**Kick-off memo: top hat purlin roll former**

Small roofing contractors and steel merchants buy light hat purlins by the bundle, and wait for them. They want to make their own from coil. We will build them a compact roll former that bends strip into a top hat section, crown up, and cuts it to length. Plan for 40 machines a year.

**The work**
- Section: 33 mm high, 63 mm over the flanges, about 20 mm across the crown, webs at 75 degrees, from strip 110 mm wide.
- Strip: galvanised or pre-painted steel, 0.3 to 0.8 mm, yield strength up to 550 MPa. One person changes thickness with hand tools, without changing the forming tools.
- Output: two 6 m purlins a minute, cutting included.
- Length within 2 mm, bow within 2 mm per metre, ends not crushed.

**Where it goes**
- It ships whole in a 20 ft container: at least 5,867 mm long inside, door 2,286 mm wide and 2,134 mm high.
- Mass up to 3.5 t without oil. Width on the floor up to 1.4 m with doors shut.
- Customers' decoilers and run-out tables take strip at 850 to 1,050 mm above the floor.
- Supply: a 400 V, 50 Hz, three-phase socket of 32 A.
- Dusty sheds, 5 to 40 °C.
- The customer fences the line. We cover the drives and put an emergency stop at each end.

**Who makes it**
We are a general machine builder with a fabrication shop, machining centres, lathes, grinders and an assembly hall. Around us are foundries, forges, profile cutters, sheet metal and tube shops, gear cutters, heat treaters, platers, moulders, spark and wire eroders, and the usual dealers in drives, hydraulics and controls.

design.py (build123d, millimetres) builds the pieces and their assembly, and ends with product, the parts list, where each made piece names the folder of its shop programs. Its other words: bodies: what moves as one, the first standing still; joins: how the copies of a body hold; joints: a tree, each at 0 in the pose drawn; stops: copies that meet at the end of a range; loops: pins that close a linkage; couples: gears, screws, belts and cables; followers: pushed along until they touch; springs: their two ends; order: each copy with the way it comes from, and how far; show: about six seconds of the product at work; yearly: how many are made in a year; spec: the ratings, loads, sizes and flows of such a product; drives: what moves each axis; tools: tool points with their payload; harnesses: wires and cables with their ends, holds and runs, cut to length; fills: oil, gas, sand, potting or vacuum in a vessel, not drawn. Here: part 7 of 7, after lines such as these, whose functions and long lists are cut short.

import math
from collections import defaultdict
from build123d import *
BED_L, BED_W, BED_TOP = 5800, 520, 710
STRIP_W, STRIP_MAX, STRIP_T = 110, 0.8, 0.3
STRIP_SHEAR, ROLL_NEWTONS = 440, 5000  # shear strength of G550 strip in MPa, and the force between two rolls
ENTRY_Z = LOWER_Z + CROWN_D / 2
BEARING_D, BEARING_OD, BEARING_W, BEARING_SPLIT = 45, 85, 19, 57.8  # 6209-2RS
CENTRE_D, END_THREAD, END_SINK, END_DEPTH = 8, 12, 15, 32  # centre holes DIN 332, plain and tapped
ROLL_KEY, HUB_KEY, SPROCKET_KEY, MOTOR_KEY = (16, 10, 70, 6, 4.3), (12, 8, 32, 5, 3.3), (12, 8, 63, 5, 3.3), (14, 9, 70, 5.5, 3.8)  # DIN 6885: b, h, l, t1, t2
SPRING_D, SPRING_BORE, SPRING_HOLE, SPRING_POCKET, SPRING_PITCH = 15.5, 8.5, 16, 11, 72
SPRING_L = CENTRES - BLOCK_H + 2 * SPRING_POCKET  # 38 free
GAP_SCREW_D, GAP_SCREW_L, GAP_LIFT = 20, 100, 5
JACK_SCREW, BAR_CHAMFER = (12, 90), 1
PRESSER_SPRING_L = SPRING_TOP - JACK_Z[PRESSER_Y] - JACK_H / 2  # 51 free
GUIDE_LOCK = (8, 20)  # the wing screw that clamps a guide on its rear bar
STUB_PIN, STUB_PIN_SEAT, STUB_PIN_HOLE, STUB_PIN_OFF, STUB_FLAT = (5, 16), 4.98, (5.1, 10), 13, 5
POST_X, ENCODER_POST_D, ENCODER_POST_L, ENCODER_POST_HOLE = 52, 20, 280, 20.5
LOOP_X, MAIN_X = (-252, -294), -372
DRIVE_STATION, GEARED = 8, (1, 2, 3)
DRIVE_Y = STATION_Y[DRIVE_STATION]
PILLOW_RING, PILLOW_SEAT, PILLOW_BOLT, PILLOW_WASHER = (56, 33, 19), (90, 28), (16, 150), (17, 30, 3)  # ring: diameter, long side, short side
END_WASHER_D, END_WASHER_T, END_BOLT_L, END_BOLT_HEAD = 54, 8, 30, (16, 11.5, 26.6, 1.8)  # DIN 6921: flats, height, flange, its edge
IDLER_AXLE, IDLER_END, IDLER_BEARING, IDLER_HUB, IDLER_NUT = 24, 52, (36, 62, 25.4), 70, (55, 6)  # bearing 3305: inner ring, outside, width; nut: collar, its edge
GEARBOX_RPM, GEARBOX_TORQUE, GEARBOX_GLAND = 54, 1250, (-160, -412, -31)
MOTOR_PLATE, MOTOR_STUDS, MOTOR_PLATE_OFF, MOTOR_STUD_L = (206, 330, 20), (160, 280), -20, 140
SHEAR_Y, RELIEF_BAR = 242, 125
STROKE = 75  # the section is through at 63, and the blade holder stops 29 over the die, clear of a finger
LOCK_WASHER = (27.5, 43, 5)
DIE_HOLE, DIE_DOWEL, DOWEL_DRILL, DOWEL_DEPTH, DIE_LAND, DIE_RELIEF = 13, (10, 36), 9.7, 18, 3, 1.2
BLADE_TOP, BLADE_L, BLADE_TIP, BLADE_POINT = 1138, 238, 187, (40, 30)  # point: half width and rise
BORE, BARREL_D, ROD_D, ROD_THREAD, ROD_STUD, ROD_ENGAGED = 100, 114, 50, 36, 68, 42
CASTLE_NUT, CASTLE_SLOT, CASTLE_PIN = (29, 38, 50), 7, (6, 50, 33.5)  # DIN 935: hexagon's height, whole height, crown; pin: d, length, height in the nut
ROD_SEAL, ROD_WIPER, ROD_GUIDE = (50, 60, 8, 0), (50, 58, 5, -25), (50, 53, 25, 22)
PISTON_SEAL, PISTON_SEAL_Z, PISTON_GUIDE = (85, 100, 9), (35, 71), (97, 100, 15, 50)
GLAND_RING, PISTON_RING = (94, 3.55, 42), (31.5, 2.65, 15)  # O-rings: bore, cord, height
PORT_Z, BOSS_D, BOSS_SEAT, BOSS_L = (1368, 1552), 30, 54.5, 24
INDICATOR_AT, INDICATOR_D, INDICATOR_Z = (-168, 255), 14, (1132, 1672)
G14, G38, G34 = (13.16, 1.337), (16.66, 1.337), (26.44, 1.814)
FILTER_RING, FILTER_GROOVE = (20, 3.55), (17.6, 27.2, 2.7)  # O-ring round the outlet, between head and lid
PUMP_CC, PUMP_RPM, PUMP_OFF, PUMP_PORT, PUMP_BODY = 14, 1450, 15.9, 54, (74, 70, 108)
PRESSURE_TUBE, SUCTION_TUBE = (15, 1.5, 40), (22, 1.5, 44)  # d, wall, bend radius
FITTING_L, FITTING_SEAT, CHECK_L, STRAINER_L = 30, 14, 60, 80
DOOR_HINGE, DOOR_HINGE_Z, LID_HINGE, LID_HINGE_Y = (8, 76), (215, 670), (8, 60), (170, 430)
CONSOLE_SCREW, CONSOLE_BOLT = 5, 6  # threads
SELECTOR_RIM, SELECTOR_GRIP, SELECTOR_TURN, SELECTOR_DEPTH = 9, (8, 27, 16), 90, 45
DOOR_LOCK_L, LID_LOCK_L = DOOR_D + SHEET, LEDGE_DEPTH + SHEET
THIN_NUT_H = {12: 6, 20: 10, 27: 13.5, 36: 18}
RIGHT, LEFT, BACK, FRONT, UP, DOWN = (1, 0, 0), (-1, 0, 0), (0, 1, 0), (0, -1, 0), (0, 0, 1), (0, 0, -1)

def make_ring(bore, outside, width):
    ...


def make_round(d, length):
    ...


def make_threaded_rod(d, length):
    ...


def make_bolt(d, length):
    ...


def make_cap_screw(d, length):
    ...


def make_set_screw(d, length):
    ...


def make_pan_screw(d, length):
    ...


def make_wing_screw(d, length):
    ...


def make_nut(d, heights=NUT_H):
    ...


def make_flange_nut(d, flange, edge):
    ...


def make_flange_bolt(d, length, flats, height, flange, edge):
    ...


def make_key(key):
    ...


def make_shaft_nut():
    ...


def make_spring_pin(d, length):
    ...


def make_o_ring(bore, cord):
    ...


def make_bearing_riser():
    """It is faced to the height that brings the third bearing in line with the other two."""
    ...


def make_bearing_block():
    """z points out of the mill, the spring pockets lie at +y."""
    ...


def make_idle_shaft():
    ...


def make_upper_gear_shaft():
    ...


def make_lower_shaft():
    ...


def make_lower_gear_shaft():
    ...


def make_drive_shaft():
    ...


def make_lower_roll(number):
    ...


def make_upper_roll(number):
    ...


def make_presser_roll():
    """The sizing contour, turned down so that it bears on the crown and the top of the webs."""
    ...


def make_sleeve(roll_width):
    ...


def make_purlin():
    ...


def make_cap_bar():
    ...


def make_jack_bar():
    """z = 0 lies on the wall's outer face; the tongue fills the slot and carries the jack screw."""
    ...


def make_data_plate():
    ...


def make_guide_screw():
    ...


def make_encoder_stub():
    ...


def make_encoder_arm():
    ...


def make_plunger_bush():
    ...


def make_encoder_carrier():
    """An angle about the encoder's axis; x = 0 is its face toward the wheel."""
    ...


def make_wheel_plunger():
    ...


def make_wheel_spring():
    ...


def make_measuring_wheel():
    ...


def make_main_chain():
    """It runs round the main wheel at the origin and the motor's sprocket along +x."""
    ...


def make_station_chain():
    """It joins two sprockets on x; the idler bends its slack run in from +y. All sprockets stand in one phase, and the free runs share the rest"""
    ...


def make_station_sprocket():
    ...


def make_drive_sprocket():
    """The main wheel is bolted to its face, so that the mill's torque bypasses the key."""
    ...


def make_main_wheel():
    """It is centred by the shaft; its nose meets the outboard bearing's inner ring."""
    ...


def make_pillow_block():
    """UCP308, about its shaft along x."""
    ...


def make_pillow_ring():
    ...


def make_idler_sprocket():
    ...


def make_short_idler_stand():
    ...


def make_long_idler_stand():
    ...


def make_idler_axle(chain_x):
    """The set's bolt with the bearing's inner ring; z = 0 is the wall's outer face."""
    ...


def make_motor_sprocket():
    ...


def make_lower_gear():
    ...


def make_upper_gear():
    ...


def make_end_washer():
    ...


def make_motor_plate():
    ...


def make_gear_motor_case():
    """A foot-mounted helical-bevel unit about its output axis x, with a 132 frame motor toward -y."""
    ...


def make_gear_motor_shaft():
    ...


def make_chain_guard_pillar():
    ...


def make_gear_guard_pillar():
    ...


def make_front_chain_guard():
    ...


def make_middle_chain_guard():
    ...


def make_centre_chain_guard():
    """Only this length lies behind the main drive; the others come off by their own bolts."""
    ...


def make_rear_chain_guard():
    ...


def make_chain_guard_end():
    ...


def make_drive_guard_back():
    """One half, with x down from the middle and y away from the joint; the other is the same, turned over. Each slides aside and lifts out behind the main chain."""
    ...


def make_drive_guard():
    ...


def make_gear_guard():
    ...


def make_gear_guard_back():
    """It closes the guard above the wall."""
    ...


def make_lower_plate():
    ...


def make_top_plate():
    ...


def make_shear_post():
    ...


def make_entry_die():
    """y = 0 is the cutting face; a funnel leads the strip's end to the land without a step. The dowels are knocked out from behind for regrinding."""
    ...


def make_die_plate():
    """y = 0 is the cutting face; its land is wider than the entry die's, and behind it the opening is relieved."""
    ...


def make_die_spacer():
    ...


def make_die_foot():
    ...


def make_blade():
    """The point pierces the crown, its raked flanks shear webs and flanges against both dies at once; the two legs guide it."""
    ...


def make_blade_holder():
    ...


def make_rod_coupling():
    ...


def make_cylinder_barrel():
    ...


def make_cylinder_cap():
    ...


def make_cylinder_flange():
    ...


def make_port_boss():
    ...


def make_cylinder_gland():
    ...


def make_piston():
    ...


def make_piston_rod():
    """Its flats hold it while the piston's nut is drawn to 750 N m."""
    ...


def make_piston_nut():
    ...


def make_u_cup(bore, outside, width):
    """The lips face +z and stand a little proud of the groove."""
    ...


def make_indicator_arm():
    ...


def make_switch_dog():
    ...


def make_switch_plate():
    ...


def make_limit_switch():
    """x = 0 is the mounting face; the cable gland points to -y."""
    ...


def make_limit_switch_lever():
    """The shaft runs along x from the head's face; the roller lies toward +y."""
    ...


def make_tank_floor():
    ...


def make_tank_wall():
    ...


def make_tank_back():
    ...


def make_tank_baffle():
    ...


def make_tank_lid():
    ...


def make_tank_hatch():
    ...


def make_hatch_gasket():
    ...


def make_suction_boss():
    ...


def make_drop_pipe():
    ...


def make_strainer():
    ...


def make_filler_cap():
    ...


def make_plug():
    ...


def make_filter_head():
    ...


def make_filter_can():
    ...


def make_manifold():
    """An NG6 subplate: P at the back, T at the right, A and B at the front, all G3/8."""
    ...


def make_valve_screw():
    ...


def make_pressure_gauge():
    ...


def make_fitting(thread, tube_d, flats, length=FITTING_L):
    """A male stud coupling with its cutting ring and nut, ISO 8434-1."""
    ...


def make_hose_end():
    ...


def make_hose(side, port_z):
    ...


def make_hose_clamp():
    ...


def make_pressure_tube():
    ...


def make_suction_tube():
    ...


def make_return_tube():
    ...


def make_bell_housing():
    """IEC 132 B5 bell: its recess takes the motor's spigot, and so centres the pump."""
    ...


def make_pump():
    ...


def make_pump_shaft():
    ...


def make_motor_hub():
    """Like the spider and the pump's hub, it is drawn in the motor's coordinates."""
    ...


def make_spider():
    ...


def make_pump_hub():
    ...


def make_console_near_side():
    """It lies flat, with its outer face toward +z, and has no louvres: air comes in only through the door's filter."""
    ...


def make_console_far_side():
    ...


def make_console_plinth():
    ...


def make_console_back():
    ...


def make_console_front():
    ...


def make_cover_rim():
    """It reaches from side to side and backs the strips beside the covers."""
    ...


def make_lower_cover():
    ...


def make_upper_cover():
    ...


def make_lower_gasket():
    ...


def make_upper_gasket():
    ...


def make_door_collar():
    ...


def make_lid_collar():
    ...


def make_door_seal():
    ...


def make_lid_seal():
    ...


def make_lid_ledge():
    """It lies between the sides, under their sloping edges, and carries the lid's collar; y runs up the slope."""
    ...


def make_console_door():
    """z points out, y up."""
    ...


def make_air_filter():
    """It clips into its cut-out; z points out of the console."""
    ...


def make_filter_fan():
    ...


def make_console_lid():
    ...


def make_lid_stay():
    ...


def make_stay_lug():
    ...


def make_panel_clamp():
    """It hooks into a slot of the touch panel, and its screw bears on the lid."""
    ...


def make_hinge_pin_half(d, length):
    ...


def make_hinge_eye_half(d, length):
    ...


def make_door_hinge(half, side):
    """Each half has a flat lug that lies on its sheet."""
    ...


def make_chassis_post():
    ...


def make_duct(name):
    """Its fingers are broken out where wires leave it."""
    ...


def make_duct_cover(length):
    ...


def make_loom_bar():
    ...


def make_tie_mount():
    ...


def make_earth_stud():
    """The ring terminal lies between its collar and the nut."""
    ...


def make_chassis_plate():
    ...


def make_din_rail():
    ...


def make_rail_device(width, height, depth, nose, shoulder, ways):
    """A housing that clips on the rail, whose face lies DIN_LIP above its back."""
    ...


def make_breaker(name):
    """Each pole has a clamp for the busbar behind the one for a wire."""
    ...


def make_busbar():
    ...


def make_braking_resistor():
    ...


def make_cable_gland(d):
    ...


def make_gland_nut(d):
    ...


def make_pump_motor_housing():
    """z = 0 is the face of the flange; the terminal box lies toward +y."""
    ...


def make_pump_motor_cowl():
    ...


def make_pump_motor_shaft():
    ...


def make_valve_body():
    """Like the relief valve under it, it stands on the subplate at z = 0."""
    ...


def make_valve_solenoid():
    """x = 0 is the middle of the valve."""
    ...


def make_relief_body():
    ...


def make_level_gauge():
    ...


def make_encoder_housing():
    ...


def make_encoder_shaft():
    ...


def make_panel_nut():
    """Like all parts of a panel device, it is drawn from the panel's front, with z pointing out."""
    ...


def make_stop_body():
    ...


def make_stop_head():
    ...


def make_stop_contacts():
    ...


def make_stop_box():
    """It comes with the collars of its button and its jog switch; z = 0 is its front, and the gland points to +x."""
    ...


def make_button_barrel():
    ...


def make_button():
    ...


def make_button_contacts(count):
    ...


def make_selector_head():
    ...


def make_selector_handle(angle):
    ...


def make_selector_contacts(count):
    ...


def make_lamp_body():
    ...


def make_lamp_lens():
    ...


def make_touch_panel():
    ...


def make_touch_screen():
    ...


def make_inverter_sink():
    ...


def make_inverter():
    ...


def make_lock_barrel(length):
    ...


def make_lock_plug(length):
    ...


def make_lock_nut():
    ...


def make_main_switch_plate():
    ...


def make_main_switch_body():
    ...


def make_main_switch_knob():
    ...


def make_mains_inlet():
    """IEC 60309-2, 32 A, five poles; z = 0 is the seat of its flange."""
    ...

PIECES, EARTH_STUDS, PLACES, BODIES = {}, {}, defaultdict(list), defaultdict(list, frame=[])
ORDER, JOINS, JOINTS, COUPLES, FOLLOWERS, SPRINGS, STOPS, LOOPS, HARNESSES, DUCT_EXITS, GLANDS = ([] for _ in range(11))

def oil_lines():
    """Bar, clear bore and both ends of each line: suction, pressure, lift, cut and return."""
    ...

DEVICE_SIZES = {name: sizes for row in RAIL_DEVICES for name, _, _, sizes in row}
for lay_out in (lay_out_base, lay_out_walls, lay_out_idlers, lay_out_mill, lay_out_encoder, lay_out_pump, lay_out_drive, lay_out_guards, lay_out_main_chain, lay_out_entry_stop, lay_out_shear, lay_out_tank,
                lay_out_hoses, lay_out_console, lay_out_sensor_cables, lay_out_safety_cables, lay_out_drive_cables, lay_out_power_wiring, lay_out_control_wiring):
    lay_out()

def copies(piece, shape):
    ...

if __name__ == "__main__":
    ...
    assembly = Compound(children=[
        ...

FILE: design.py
        *copies("Guide screw", make_guide_screw()),  # Guide screw

        *copies("Set screw M6x8", make_set_screw(6, 8)),  # Set screw M6x8
        *copies("Guide lock", make_wing_screw(*GUIDE_LOCK)),  # Guide lock
        *copies("Data plate", make_data_plate()),  # Data plate
        *copies("Short idler axle", make_idler_axle(LOOP_X[0])),  # Short idler axle
        *copies("Long idler axle", make_idler_axle(LOOP_X[1])),  # Long idler axle
        *copies("Idler sprocket", make_idler_sprocket()),  # Idler sprocket
        *copies("Short idler stand", make_short_idler_stand()),  # Short idler stand
        *copies("Long idler stand", make_long_idler_stand()),  # Long idler stand
        *copies("Idler nut", make_flange_nut(IDLER_AXLE, *IDLER_NUT)),  # Idler nut
        *copies("Lower gear shaft", make_lower_gear_shaft()),  # Lower gear shaft
        *copies("Roll key", make_key(ROLL_KEY)),  # Roll key
        *copies("Lower roll 1", make_lower_roll(1)),  # Lower roll 1
        *copies("Sleeve 130", make_sleeve(130)),  # Sleeve 130
        *copies("Shaft nut", make_shaft_nut()),  # Shaft nut
        *copies("Bearing inner ring", make_ring(BEARING_D, BEARING_SPLIT, BEARING_W)),  # Bearing inner ring
        *copies("Bearing outer ring", make_ring(BEARING_SPLIT + 0.1, BEARING_OD, BEARING_W)),  # Bearing outer ring
        *copies("Bearing block", make_bearing_block()),  # Bearing block
        *copies("Lower roll 2", make_lower_roll(2)),  # Lower roll 2
        *copies("Lower roll 3", make_lower_roll(3)),  # Lower roll 3
        *copies("Lower shaft", make_lower_shaft()),  # Lower shaft
        *copies("Lower roll 4", make_lower_roll(4)),  # Lower roll 4
        *copies("Lower roll 5", make_lower_roll(5)),  # Lower roll 5
        *copies("Lower roll 6", make_lower_roll(6)),  # Lower roll 6
        *copies("Sleeve 110", make_sleeve(110)),  # Sleeve 110
        *copies("Lower roll 7", make_lower_roll(7)),  # Lower roll 7
        *copies("Drive shaft", make_drive_shaft()),  # Drive shaft
        *copies("Lower roll 8", make_lower_roll(8)),  # Lower roll 8
        *copies("Lower roll 9", make_lower_roll(9)),  # Lower roll 9
        *copies("Lower roll 10", make_lower_roll(10)),  # Lower roll 10
        *copies("Lower roll 11", make_lower_roll(11)),  # Lower roll 11
        *copies("Lower roll 12", make_lower_roll(12)),  # Lower roll 12
        *copies("Sleeve 80", make_sleeve(80)),  # Sleeve 80
        *copies("Lower roll 13", make_lower_roll(13)),  # Lower roll 13
        *copies("Lower roll 14", make_lower_roll(14)),  # Lower roll 14
        *copies("Idle shaft", make_idle_shaft()),  # Idle shaft
        *copies("Jack bar", make_jack_bar()),  # Jack bar
        *copies("Jack nut", make_nut(JACK_SCREW[0], THIN_NUT_H)),  # Jack nut
        *copies("Support screw", make_bolt(*JACK_SCREW)),  # Support screw
        *copies("Presser screw", make_bolt(*JACK_SCREW)),  # Presser screw
        *copies("Bolt M10x30", make_bolt(10, 30)),  # Bolt M10x30
        *copies("Purlin", make_purlin()),  # Purlin
        *copies("Die spring", make_ring(SPRING_BORE, SPRING_D, SPRING_L)),  # Die spring
        *copies("Upper gear shaft", make_upper_gear_shaft()),  # Upper gear shaft
        *copies("Upper roll 1", make_upper_roll(1)),  # Upper roll 1
        *copies("Gap screw", make_set_screw(GAP_SCREW_D, GAP_SCREW_L)),  # Gap screw
        *copies("Lock nut", make_nut(GAP_SCREW_D, THIN_NUT_H)),  # Lock nut
        *copies("Upper roll 2", make_upper_roll(2)),  # Upper roll 2
        *copies("Upper roll 3", make_upper_roll(3)),  # Upper roll 3
        *copies("Upper roll 4", make_upper_roll(4)),  # Upper roll 4
        *copies("Upper roll 5", make_upper_roll(5)),  # Upper roll 5
        *copies("Upper roll 6", make_upper_roll(6)),  # Upper roll 6
        *copies("Upper roll 7", make_upper_roll(7)),  # Upper roll 7
        *copies("Upper roll 8", make_upper_roll(8)),  # Upper roll 8
        *copies("Upper roll 9", make_upper_roll(9)),  # Upper roll 9
        *copies("Upper roll 10", make_upper_roll(10)),  # Upper roll 10
        *copies("Upper roll 11", make_upper_roll(11)),  # Upper roll 11
        *copies("Upper roll 12", make_upper_roll(12)),  # Upper roll 12
        *copies("Upper roll 13", make_upper_roll(13)),  # Upper roll 13
        *copies("Upper roll 14", make_upper_roll(14)),  # Upper roll 14
        *copies("Presser spring", make_ring(SPRING_BORE, SPRING_D, PRESSER_SPRING_L)),  # Presser spring
        *copies("Presser roll", make_presser_roll()),  # Presser roll
        *copies("Cap bar", make_cap_bar()),  # Cap bar
        *copies("Bolt M12x40", make_bolt(12, 40)),  # Bolt M12x40
        *copies("Stub dowel", make_round(*STUB_PIN)),  # Stub dowel
        *copies("Encoder stub", make_encoder_stub()),  # Encoder stub
        *copies("Encoder post", make_threaded_rod(20, ENCODER_POST_L)),  # Encoder post
        *copies("Encoder carrier", make_encoder_carrier()),  # Encoder carrier
        *copies("Encoder", make_encoder_housing()),  # Encoder
        *copies("Encoder shaft", make_encoder_shaft()),  # Encoder shaft
        *copies("Cap screw M4x10", make_cap_screw(4, 10)),  # Cap screw M4x10
        *copies("Measuring wheel", make_measuring_wheel()),  # Measuring wheel
        *copies("Set screw M5x8", make_set_screw(5, 8)),  # Set screw M5x8
        *copies("Wheel spring", make_wheel_spring()),  # Wheel spring
        *copies("Encoder arm", make_encoder_arm()),  # Encoder arm
        *copies("Plunger bush", make_plunger_bush()),  # Plunger bush
        *copies("Wheel plunger", make_wheel_plunger()),  # Wheel plunger
        *copies("Motor stud", make_threaded_rod(20, MOTOR_STUD_L)),  # Motor stud
        *copies("Motor plate", make_motor_plate()),  # Motor plate
        *copies("Gear motor", make_gear_motor_case()),  # Gear motor
        *copies("Gear motor shaft", make_gear_motor_shaft()),  # Gear motor shaft
        *copies("Bolt M16x45", make_bolt(16, 45)),  # Bolt M16x45
        *copies("Hub key", make_key(HUB_KEY)),  # Hub key
        *copies("Sprocket key", make_key(SPROCKET_KEY)),  # Sprocket key
        *copies("Station sprocket", make_station_sprocket()),  # Station sprocket
        *copies("End washer", make_end_washer()),  # End washer
        *copies("End bolt", make_flange_bolt(END_THREAD, END_BOLT_L, *END_BOLT_HEAD)),  # End bolt
        *copies("Drive sprocket", make_drive_sprocket()),  # Drive sprocket
        *copies("Lower gear", make_lower_gear()),  # Lower gear
        *copies("Upper gear", make_upper_gear()),  # Upper gear
        *copies("Station chain", make_station_chain()),  # Station chain
        *copies("Gear guard pillar", make_gear_guard_pillar()),  # Gear guard pillar
        *copies("Gear guard", make_gear_guard()),  # Gear guard
        *copies("Gear guard back", make_gear_guard_back()),  # Gear guard back
        *copies("Bolt M8x16", make_bolt(8, 16)),  # Bolt M8x16
        *copies("Chain guard pillar", make_chain_guard_pillar()),  # Chain guard pillar
        *copies("Front chain guard", make_front_chain_guard()),  # Front chain guard
        *copies("Chain guard end", make_chain_guard_end()),  # Chain guard end
        *copies("Rear chain guard", make_rear_chain_guard()),  # Rear chain guard
        *copies("Middle chain guard", make_middle_chain_guard()),  # Middle chain guard
        *copies("Centre chain guard", make_centre_chain_guard()),  # Centre chain guard
        *copies("Drive guard back", make_drive_guard_back()),  # Drive guard back
        *copies("Main wheel", make_main_wheel()),  # Main wheel
        *copies("Motor sprocket", make_motor_sprocket()),  # Motor sprocket
        *copies("Set screw M10x20", make_set_screw(10, 20)),  # Set screw M10x20
        *copies("Main chain", make_main_chain()),  # Main chain
        *copies("Bearing riser", make_bearing_riser()),  # Bearing riser
        *copies("Pillow block", make_pillow_block()),  # Pillow block
        *copies("Pillow block ring", make_pillow_ring()),  # Pillow block ring
        *copies("Washer M16", make_ring(*PILLOW_WASHER)),  # Washer M16
        *copies("Bolt M16x150", make_bolt(*PILLOW_BOLT)),  # Bolt M16x150
        *copies("Drive guard", make_drive_guard()),  # Drive guard
        *copies("Stop box", make_stop_box()),  # Stop box
        *copies("Stop box head", make_stop_head()),  # Stop box head
        *copies("Stop box jog handle", make_selector_handle(0)),  # Stop box jog handle
        *copies("Cap screw M4x12", make_cap_screw(4, 12)),  # Cap screw M4x12
        *copies("Nut M27", make_nut(27)),  # Nut M27
        *copies("Lower plate", make_lower_plate()),  # Lower plate
        *copies("Lock washer", make_ring(*LOCK_WASHER)),  # Lock washer
        *copies("Entry die", make_entry_die()),  # Entry die
        *copies("Die plate", make_die_plate()),  # Die plate
        *copies("Die dowel", make_round(*DIE_DOWEL)),  # Die dowel
        *copies("Die spacer", make_die_spacer()),  # Die spacer
        *copies("Die foot", make_die_foot()),  # Die foot
        *copies("Bolt M12x150", make_bolt(12, 150)),  # Bolt M12x150
        *copies("Bolt M12x70", make_bolt(12, 70)),  # Bolt M12x70
        *copies("Nut M12", make_nut(12)),  # Nut M12
        *copies("Cap screw M16x70", make_cap_screw(16, 70)),  # Cap screw M16x70
        *copies("Cap screw M16x80", make_cap_screw(16, 80)),  # Cap screw M16x80
        *copies("Shear post", make_shear_post()),  # Shear post
        *copies("Top plate", make_top_plate()),  # Top plate
        *copies("Switch plate", make_switch_plate()),  # Switch plate
        *copies("Cylinder barrel", make_cylinder_barrel()),  # Cylinder barrel
        *copies("Cylinder cap", make_cylinder_cap()),  # Cylinder cap
        *copies("Cylinder flange", make_cylinder_flange()),  # Cylinder flange
        *copies("Port boss", make_port_boss()),  # Port boss
        *copies("Piston", make_piston()),  # Piston
        *copies("Piston O-ring", make_o_ring(*PISTON_RING[:2])),  # Piston O-ring
        *copies("Piston seal", make_u_cup(*PISTON_SEAL)),  # Piston seal
        *copies("Piston guide ring", make_ring(*PISTON_GUIDE[:3])),  # Piston guide ring
        *copies("Piston rod", make_piston_rod()),  # Piston rod
        *copies("Piston nut", make_piston_nut()),  # Piston nut
        *copies("Piston nut pin", make_spring_pin(*CASTLE_PIN[:2])),  # Piston nut pin
        *copies("Cylinder gland", make_cylinder_gland()),  # Cylinder gland
        *copies("Gland O-ring", make_o_ring(*GLAND_RING[:2])),  # Gland O-ring
        *copies("Rod seal", make_u_cup(*ROD_SEAL[:3])),  # Rod seal
        *copies("Rod wiper", make_u_cup(*ROD_WIPER[:3])),  # Rod wiper
        *copies("Rod guide ring", make_ring(*ROD_GUIDE[:3])),  # Rod guide ring
        *copies("Bolt M16x50", make_bolt(16, 50)),  # Bolt M16x50
        *copies("Blade holder", make_blade_holder()),  # Blade holder
        *copies("Rod coupling", make_rod_coupling()),  # Rod coupling
        *copies("Rod lock nut", make_nut(ROD_THREAD, THIN_NUT_H)),  # Rod lock nut
        *copies("Set screw M10x10", make_set_screw(10, 10)),  # Set screw M10x10
        *copies("Blade", make_blade()),  # Blade
        *copies("Cap screw M12x25", make_cap_screw(12, 25)),  # Cap screw M12x25
        *copies("Indicator arm", make_indicator_arm()),  # Indicator arm
        *copies("Cap screw M8x20", make_cap_screw(8, 20)),  # Cap screw M8x20
        *copies("Nut M14", make_nut(14)),  # Nut M14
        *copies("Indicator rod", make_threaded_rod(INDICATOR_D, INDICATOR_Z[1] - INDICATOR_Z[0])),  # Indicator rod
        *copies("Switch dog", make_switch_dog()),  # Switch dog
        *copies("Limit switch", make_limit_switch()),  # Limit switch
        *copies("Limit switch lever", make_limit_switch_lever()),  # Limit switch lever
        *copies("Pump motor", make_pump_motor_housing()),  # Pump motor
        *copies("Pump motor cowl", make_pump_motor_cowl()),  # Pump motor cowl
        *copies("Pump motor shaft", make_pump_motor_shaft()),  # Pump motor shaft
        *copies("Motor hub", make_motor_hub()),  # Motor hub
        *copies("Spider", make_spider()),  # Spider
        *copies("Bell housing", make_bell_housing()),  # Bell housing
        *copies("Pump", make_pump()),  # Pump
        *copies("Pump shaft", make_pump_shaft()),  # Pump shaft
        *copies("Cap screw M8x30", make_cap_screw(8, 30)),  # Cap screw M8x30
        *copies("Pump hub", make_pump_hub()),  # Pump hub
        *copies("Bolt M12x55", make_bolt(12, 55)),  # Bolt M12x55
        *copies("Suction fitting", make_fitting(G34, SUCTION_TUBE[0], 32)),  # Suction fitting
        *copies("Suction tube", make_suction_tube()),  # Suction tube
        *copies("Tube fitting", make_fitting(G38, PRESSURE_TUBE[0], 24)),  # Tube fitting
        *copies("Pressure tube", make_pressure_tube()),  # Pressure tube
        *copies("Tank floor", make_tank_floor()),  # Tank floor
        *copies("Tank wall", make_tank_wall()),  # Tank wall
        *copies("Tank back", make_tank_back()),  # Tank back
        *copies("Tank baffle", make_tank_baffle()),  # Tank baffle
        *copies("Suction boss", make_suction_boss()),  # Suction boss
        *copies("Drain boss", make_port_boss()),  # Drain boss
        *copies("Nut M10", make_nut(10)),  # Nut M10
        *copies("Tank lid", make_tank_lid()),  # Tank lid
        *copies("Drop pipe", make_drop_pipe()),  # Drop pipe
        *copies("Strainer", make_strainer()),  # Strainer
        *copies("Plug", make_plug()),  # Plug
        *copies("Level gauge", make_level_gauge()),  # Level gauge
        *copies("Hatch gasket", make_hatch_gasket()),  # Hatch gasket
        *copies("Tank hatch", make_tank_hatch()),  # Tank hatch
        *copies("Filler cap", make_filler_cap()),  # Filler cap
        *copies("Manifold", make_manifold()),  # Manifold
        *copies("Cap screw M8x90", make_cap_screw(8, 90)),  # Cap screw M8x90
        *copies("Check valve", make_fitting(G38, PRESSURE_TUBE[0], 24, CHECK_L)),  # Check valve
        *copies("Pressure gauge", make_pressure_gauge()),  # Pressure gauge
        *copies("Relief valve", make_relief_body()),  # Relief valve
        *copies("Directional valve", make_valve_body()),  # Directional valve
        *copies("Valve solenoid", make_valve_solenoid()),  # Valve solenoid
        *copies("Valve screw", make_valve_screw()),  # Valve screw
        *copies("Return tube", make_return_tube()),  # Return tube
        *copies("Filter head", make_filter_head()),  # Filter head
        *copies("Filter O-ring", make_o_ring(*FILTER_RING)),  # Filter O-ring
        *copies("Filter can", make_filter_can()),  # Filter can
        *copies("Hose clamp", make_hose_clamp()),  # Hose clamp
        *copies("Bolt M6x35", make_bolt(6, 35)),  # Bolt M6x35
        *copies("Hose end", make_hose_end()),  # Hose end
        *copies("Lift hose", make_hose(1, PORT_Z[0])),  # Lift hose
        *copies("Cut hose", make_hose(-1, PORT_Z[1])),  # Cut hose
        *copies("Console plinth", make_console_plinth()),  # Console plinth
        *copies("Console back", make_console_back()),  # Console back
        *copies("Cover rim", make_cover_rim()),  # Cover rim
        *copies("Chassis post", make_chassis_post()),  # Chassis post
        *copies("Console front", make_console_front()),  # Console front
        *copies("Console near side", make_console_near_side()),  # Console near side
        *copies("Console far side", make_console_far_side()),  # Console far side
        *copies("Lid ledge", make_lid_ledge()),  # Lid ledge
        *copies("Door collar", make_door_collar()),  # Door collar
        *copies("Lid collar", make_lid_collar()),  # Lid collar
        *copies("Earth stud", make_earth_stud()),  # Earth stud
        *copies("Door hinge pin", make_door_hinge(make_hinge_pin_half, 1)),  # Door hinge pin
        *copies("Lid hinge pin", make_hinge_pin_half(*LID_HINGE)),  # Lid hinge pin
        *copies("Tie mount", make_tie_mount()),  # Tie mount
        *copies("Console lid", make_console_lid()),  # Console lid
        *copies("Stay lug", make_stay_lug()),  # Stay lug
        *copies("Loom bar", make_loom_bar()),  # Loom bar
        *copies("Lid hinge eye", make_hinge_eye_half(*LID_HINGE)),  # Lid hinge eye
        *copies("Lid seal", make_lid_seal()),  # Lid seal
        *copies("Stop button body", make_stop_body()),  # Stop button body
        *copies("Stop button head", make_stop_head()),  # Stop button head
        *copies("Stop button nut", make_panel_nut()),  # Stop button nut
        *copies("Stop button contacts", make_stop_contacts()),  # Stop button contacts
        *copies("Reset button barrel", make_button_barrel()),  # Reset button barrel
        *copies("Reset button", make_button()),  # Reset button
        *copies("Reset button nut", make_panel_nut()),  # Reset button nut
        *copies("Reset button contacts", make_button_contacts(1)),  # Reset button contacts
        *copies("Start button barrel", make_button_barrel()),  # Start button barrel
        *copies("Start button", make_button()),  # Start button
        *copies("Start button nut", make_panel_nut()),  # Start button nut
        *copies("Start button contacts", make_button_contacts(2)),  # Start button contacts
        *copies("Halt button barrel", make_button_barrel()),  # Halt button barrel
        *copies("Halt button", make_button()),  # Halt button
        *copies("Halt button nut", make_panel_nut()),  # Halt button nut
        *copies("Halt button contacts", make_button_contacts(1)),  # Halt button contacts
        *copies("Selector head", make_selector_head()),  # Selector head
        *copies("Selector handle", make_selector_handle(SELECTOR_TURN / 2)),  # Selector handle
        *copies("Selector nut", make_panel_nut()),  # Selector nut
        *copies("Selector contacts", make_selector_contacts(1)),  # Selector contacts
        *copies("Jog switch head", make_selector_head()),  # Jog switch head
        *copies("Jog switch handle", make_selector_handle(0)),  # Jog switch handle
        *copies("Jog switch nut", make_panel_nut()),  # Jog switch nut
        *copies("Jog switch contacts", make_selector_contacts(2)),  # Jog switch contacts
        *copies("Lamp body", make_lamp_body()),  # Lamp body
        *copies("Red lens", make_lamp_lens()),  # Red lens
        *copies("Lamp nut", make_panel_nut()),  # Lamp nut
        *copies("Green lens", make_lamp_lens()),  # Green lens
        *copies("Touch panel", make_touch_panel()),  # Touch panel
        *copies("Touch screen", make_touch_screen()),  # Touch screen
        *copies("Panel clamp", make_panel_clamp()),  # Panel clamp
        *copies("Lid stay", make_lid_stay()),  # Lid stay
        *copies("Nut M6", make_nut(6)),  # Nut M6
        *copies("Wing screw", make_wing_screw(CONSOLE_BOLT, 16)),  # Wing screw
        *copies("Lid lock barrel", make_lock_barrel(LID_LOCK_L)),  # Lid lock barrel
        *copies("Lid lock barrel nut", make_lock_nut()),  # Lid lock barrel nut
        *copies("Lid lock plug", make_lock_plug(LID_LOCK_L)),  # Lid lock plug
        *copies("Main switch plate", make_main_switch_plate()),  # Main switch plate
        *copies("Main switch knob", make_main_switch_knob()),  # Main switch knob
        *copies("Main switch body", make_main_switch_body()),  # Main switch body
        *copies("Pan screw M4x12", make_pan_screw(4, 12)),  # Pan screw M4x12
        *copies("Filter fan", make_filter_fan()),  # Filter fan
        *copies("Mains inlet", make_mains_inlet()),  # Mains inlet
        *copies("Pan screw M5x16", make_pan_screw(5, 16)),  # Pan screw M5x16
        *copies("Nut M5", make_nut(5)),  # Nut M5
        *copies("Cable gland M16", make_cable_gland(16)),  # Cable gland M16
        *copies("Gland nut M16", make_gland_nut(16)),  # Gland nut M16
        *copies("Cable gland M20", make_cable_gland(20)),  # Cable gland M20
        *copies("Gland nut M20", make_gland_nut(20)),  # Gland nut M20
        *copies("EMC gland M16", make_cable_gland(16)),  # EMC gland M16
        *copies("EMC gland nut M16", make_gland_nut(16)),  # EMC gland nut M16
        *copies("EMC gland M20", make_cable_gland(20)),  # EMC gland M20
        *copies("EMC gland nut M20", make_gland_nut(20)),  # EMC gland nut M20
        *copies("Chassis plate", make_chassis_plate()),  # Chassis plate
        *copies("DIN rail", make_din_rail()),  # DIN rail
        *copies("Cap screw M5x8", make_cap_screw(5, 8)),  # Cap screw M5x8
        *copies("Inverter breaker", make_breaker("Inverter breaker")),  # Inverter breaker
        *copies("Pump breaker", make_breaker("Pump breaker")),  # Pump breaker
        *copies("Control breaker", make_breaker("Control breaker")),  # Control breaker
        *copies("Contactor", make_rail_device(*DEVICE_SIZES["Contactor"])),  # Contactor
        *copies("Power supply", make_rail_device(*DEVICE_SIZES["Power supply"])),  # Power supply
        *copies("Fuse block", make_rail_device(*DEVICE_SIZES["Fuse block"])),  # Fuse block
        *copies("Controller", make_rail_device(*DEVICE_SIZES["Controller"])),  # Controller
        *copies("Safety relay", make_rail_device(*DEVICE_SIZES["Safety relay"])),  # Safety relay
        *copies("Relay module", make_rail_device(*DEVICE_SIZES["Relay module"])),  # Relay module
        *copies("End stop", make_rail_device(*DEVICE_SIZES["End stop"])),  # End stop
        *copies("Mains terminal", make_rail_device(*DEVICE_SIZES["Mains terminal"])),  # Mains terminal
        *copies("Earth terminal block", make_rail_device(*DEVICE_SIZES["Earth terminal block"])),  # Earth terminal block
        *copies("Power terminal", make_rail_device(*DEVICE_SIZES["Power terminal"])),  # Power terminal
        *copies("Signal terminal", make_rail_device(*DEVICE_SIZES["Signal terminal"])),  # Signal terminal
        *copies("Busbar", make_busbar()),  # Busbar
        *copies("Braking resistor", make_braking_resistor()),  # Braking resistor
        *copies("Inverter sink", make_inverter_sink()),  # Inverter sink
        *copies("Inverter", make_inverter()),  # Inverter
        *copies("Top duct", make_duct("Top duct")),  # Top duct
        *copies("Middle duct", make_duct("Middle duct")),  # Middle duct
        *copies("Bottom duct", make_duct("Bottom duct")),  # Bottom duct
        *copies("Control duct", make_duct("Control duct")),  # Control duct
        *copies("Power duct", make_duct("Power duct")),  # Power duct
        *copies("Duct cover 280", make_duct_cover(280)),  # Duct cover 280
        *copies("Duct cover 240", make_duct_cover(240)),  # Duct cover 240
        *copies("Duct cover 396", make_duct_cover(396)),  # Duct cover 396
        *copies("Console door", make_console_door()),  # Console door
        *copies("Door hinge eye", make_door_hinge(make_hinge_eye_half, -1)),  # Door hinge eye
        *copies("Door seal", make_door_seal()),  # Door seal
        *copies("Air filter", make_air_filter()),  # Air filter
        *copies("Lock barrel", make_lock_barrel(DOOR_LOCK_L)),  # Lock barrel
        *copies("Lock barrel nut", make_lock_nut()),  # Lock barrel nut
        *copies("Lock plug", make_lock_plug(DOOR_LOCK_L)),  # Lock plug
        *copies("Lower gasket", make_lower_gasket()),  # Lower gasket
        *copies("Lower cover", make_lower_cover()),  # Lower cover
        *copies("Pan screw M5x10", make_pan_screw(5, 10)),  # Pan screw M5x10
        *copies("Upper gasket", make_upper_gasket()),  # Upper gasket
        *copies("Upper cover", make_upper_cover()),  # Upper cover
    ])

SHEAR_NEWTONS = round(RELIEF_BAR / 10 * math.pi * BORE ** 2 / 4, -3)
CUT_NEWTONS = round(STRIP_W * STRIP_MAX * STRIP_SHEAR, -3)
product = {
    "name": "Top hat purlin roll former",
    "yearly": 40,
    "pieces": PIECES,
    "bodies": dict(BODIES),
    "joins": JOINS,
    "joints": JOINTS,
    "stops": STOPS,
    "loops": LOOPS,
    "couples": COUPLES,
    "followers": FOLLOWERS,
    "springs": SPRINGS,
    # Supply 400 V 50 Hz 3~ N PE, 27 A, from the mains inlet through the main switch to the busbar. Inverter breaker, contactor and inverter: gear motor, 15 A,
    # by the screened "Main motor cable", and the resistor by "Brake leads". Pump breaker and contactor: pump motor, 11 A, by "Pump motor cable".
    # Control breaker and 24 V 5 A supply, its 0 V earthed. Logic fuse, 2 A: controller, touch panel, safety relay, lamps, filter fan. Sensor fuse, 1 A: "Length encoder",
    # "Stroke switches" and the entry's jog switch. Valve fuse, 3 A: contactors and, through the relay module, "Solenoids" (1.3 A each, one at a time).
    # The stop button on the console and the one on "Entry stop" lie in series on two channels.
    # In the console: "Inlet wiring" to the terminals, "Power wiring" and "Control wiring" in their own risers, and earth wires from the earth block
    # to case, chassis, inverter, supply and pump, and from the case to door and lid; "Bed earth" bonds the frame.
    "harnesses": HARNESSES,
    "drives": [{"joint": "main drive", "by": ["Gear motor-1", "Gear motor shaft-1"], "rated": GEARBOX_TORQUE, "peak": 1550, "speed": 6 * GEARBOX_RPM, "brake": False},
               {"joint": "blade", "by": ["Cylinder barrel-1", "Piston-1"], "rated": SHEAR_NEWTONS, "peak": SHEAR_NEWTONS, "speed": round(PUMP_CC * PUMP_RPM * 1000 / 60 / (math.pi * BORE ** 2 / 4)), "brake": False},
               {"joint": "pump", "by": ["Pump motor-1", "Pump motor shaft-1"], "rated": 36, "peak": 80, "speed": 6 * PUMP_RPM, "brake": False}],
    "tools": [{"on": "Blade-1", "at": [0, SHEAR_Y, BLADE_TOP - BLADE_TIP], "payload_kg": 0}],
    "fills": [{"in": "Tank floor-1", "of": "mineral oil", "litres": 40}],
    "order": ORDER,
    "show": [{"move": {"blade": STROKE, "pump": 360}, "seconds": 1.5, "steady": True}, {"move": {"blade": 0, "pump": 720}, "seconds": 1.5, "steady": True},
             {"move": {"main drive": 810, "pump": 1320}, "seconds": 2.5, "steady": True}],
    "spec": {"size": [None, BED_L, INDICATOR_Z[1]], "grams": 3000000, "volts": 400, "watts": 13000,
             "mates": [["Bell housing-1", "IEC 132 B5 bell"], ["Manifold-1", "NG6 subplate"], ["Bearing block-1", "housing seat 6209"], ["Encoder carrier-1", "encoder 58 mount"], ["Port boss-1", "G3/8 port"]],
             "work": [{"drive": "blade", "by": "fluid", "out": "blade", "travel": STROKE, "newtons": CUT_NEWTONS, "rated": SHEAR_NEWTONS}],
             "flows": [{"of": "mineral oil", "bar": bar, "in": list(inlet), "out": list(outlet), "bore": bore} for bar, bore, inlet, outlet in oil_lines()],
             "loads": [{"in": "Cylinder barrel-1", "bar": 160}, {"joint": "main drive", "newton_metres": GEARBOX_TORQUE},
                       {"on": f"Lower roll {DRIVE_STATION}-1", "newtons": ROLL_NEWTONS, "way": list(DOWN), "at": [0, DRIVE_Y, ENTRY_Z]}]},
}
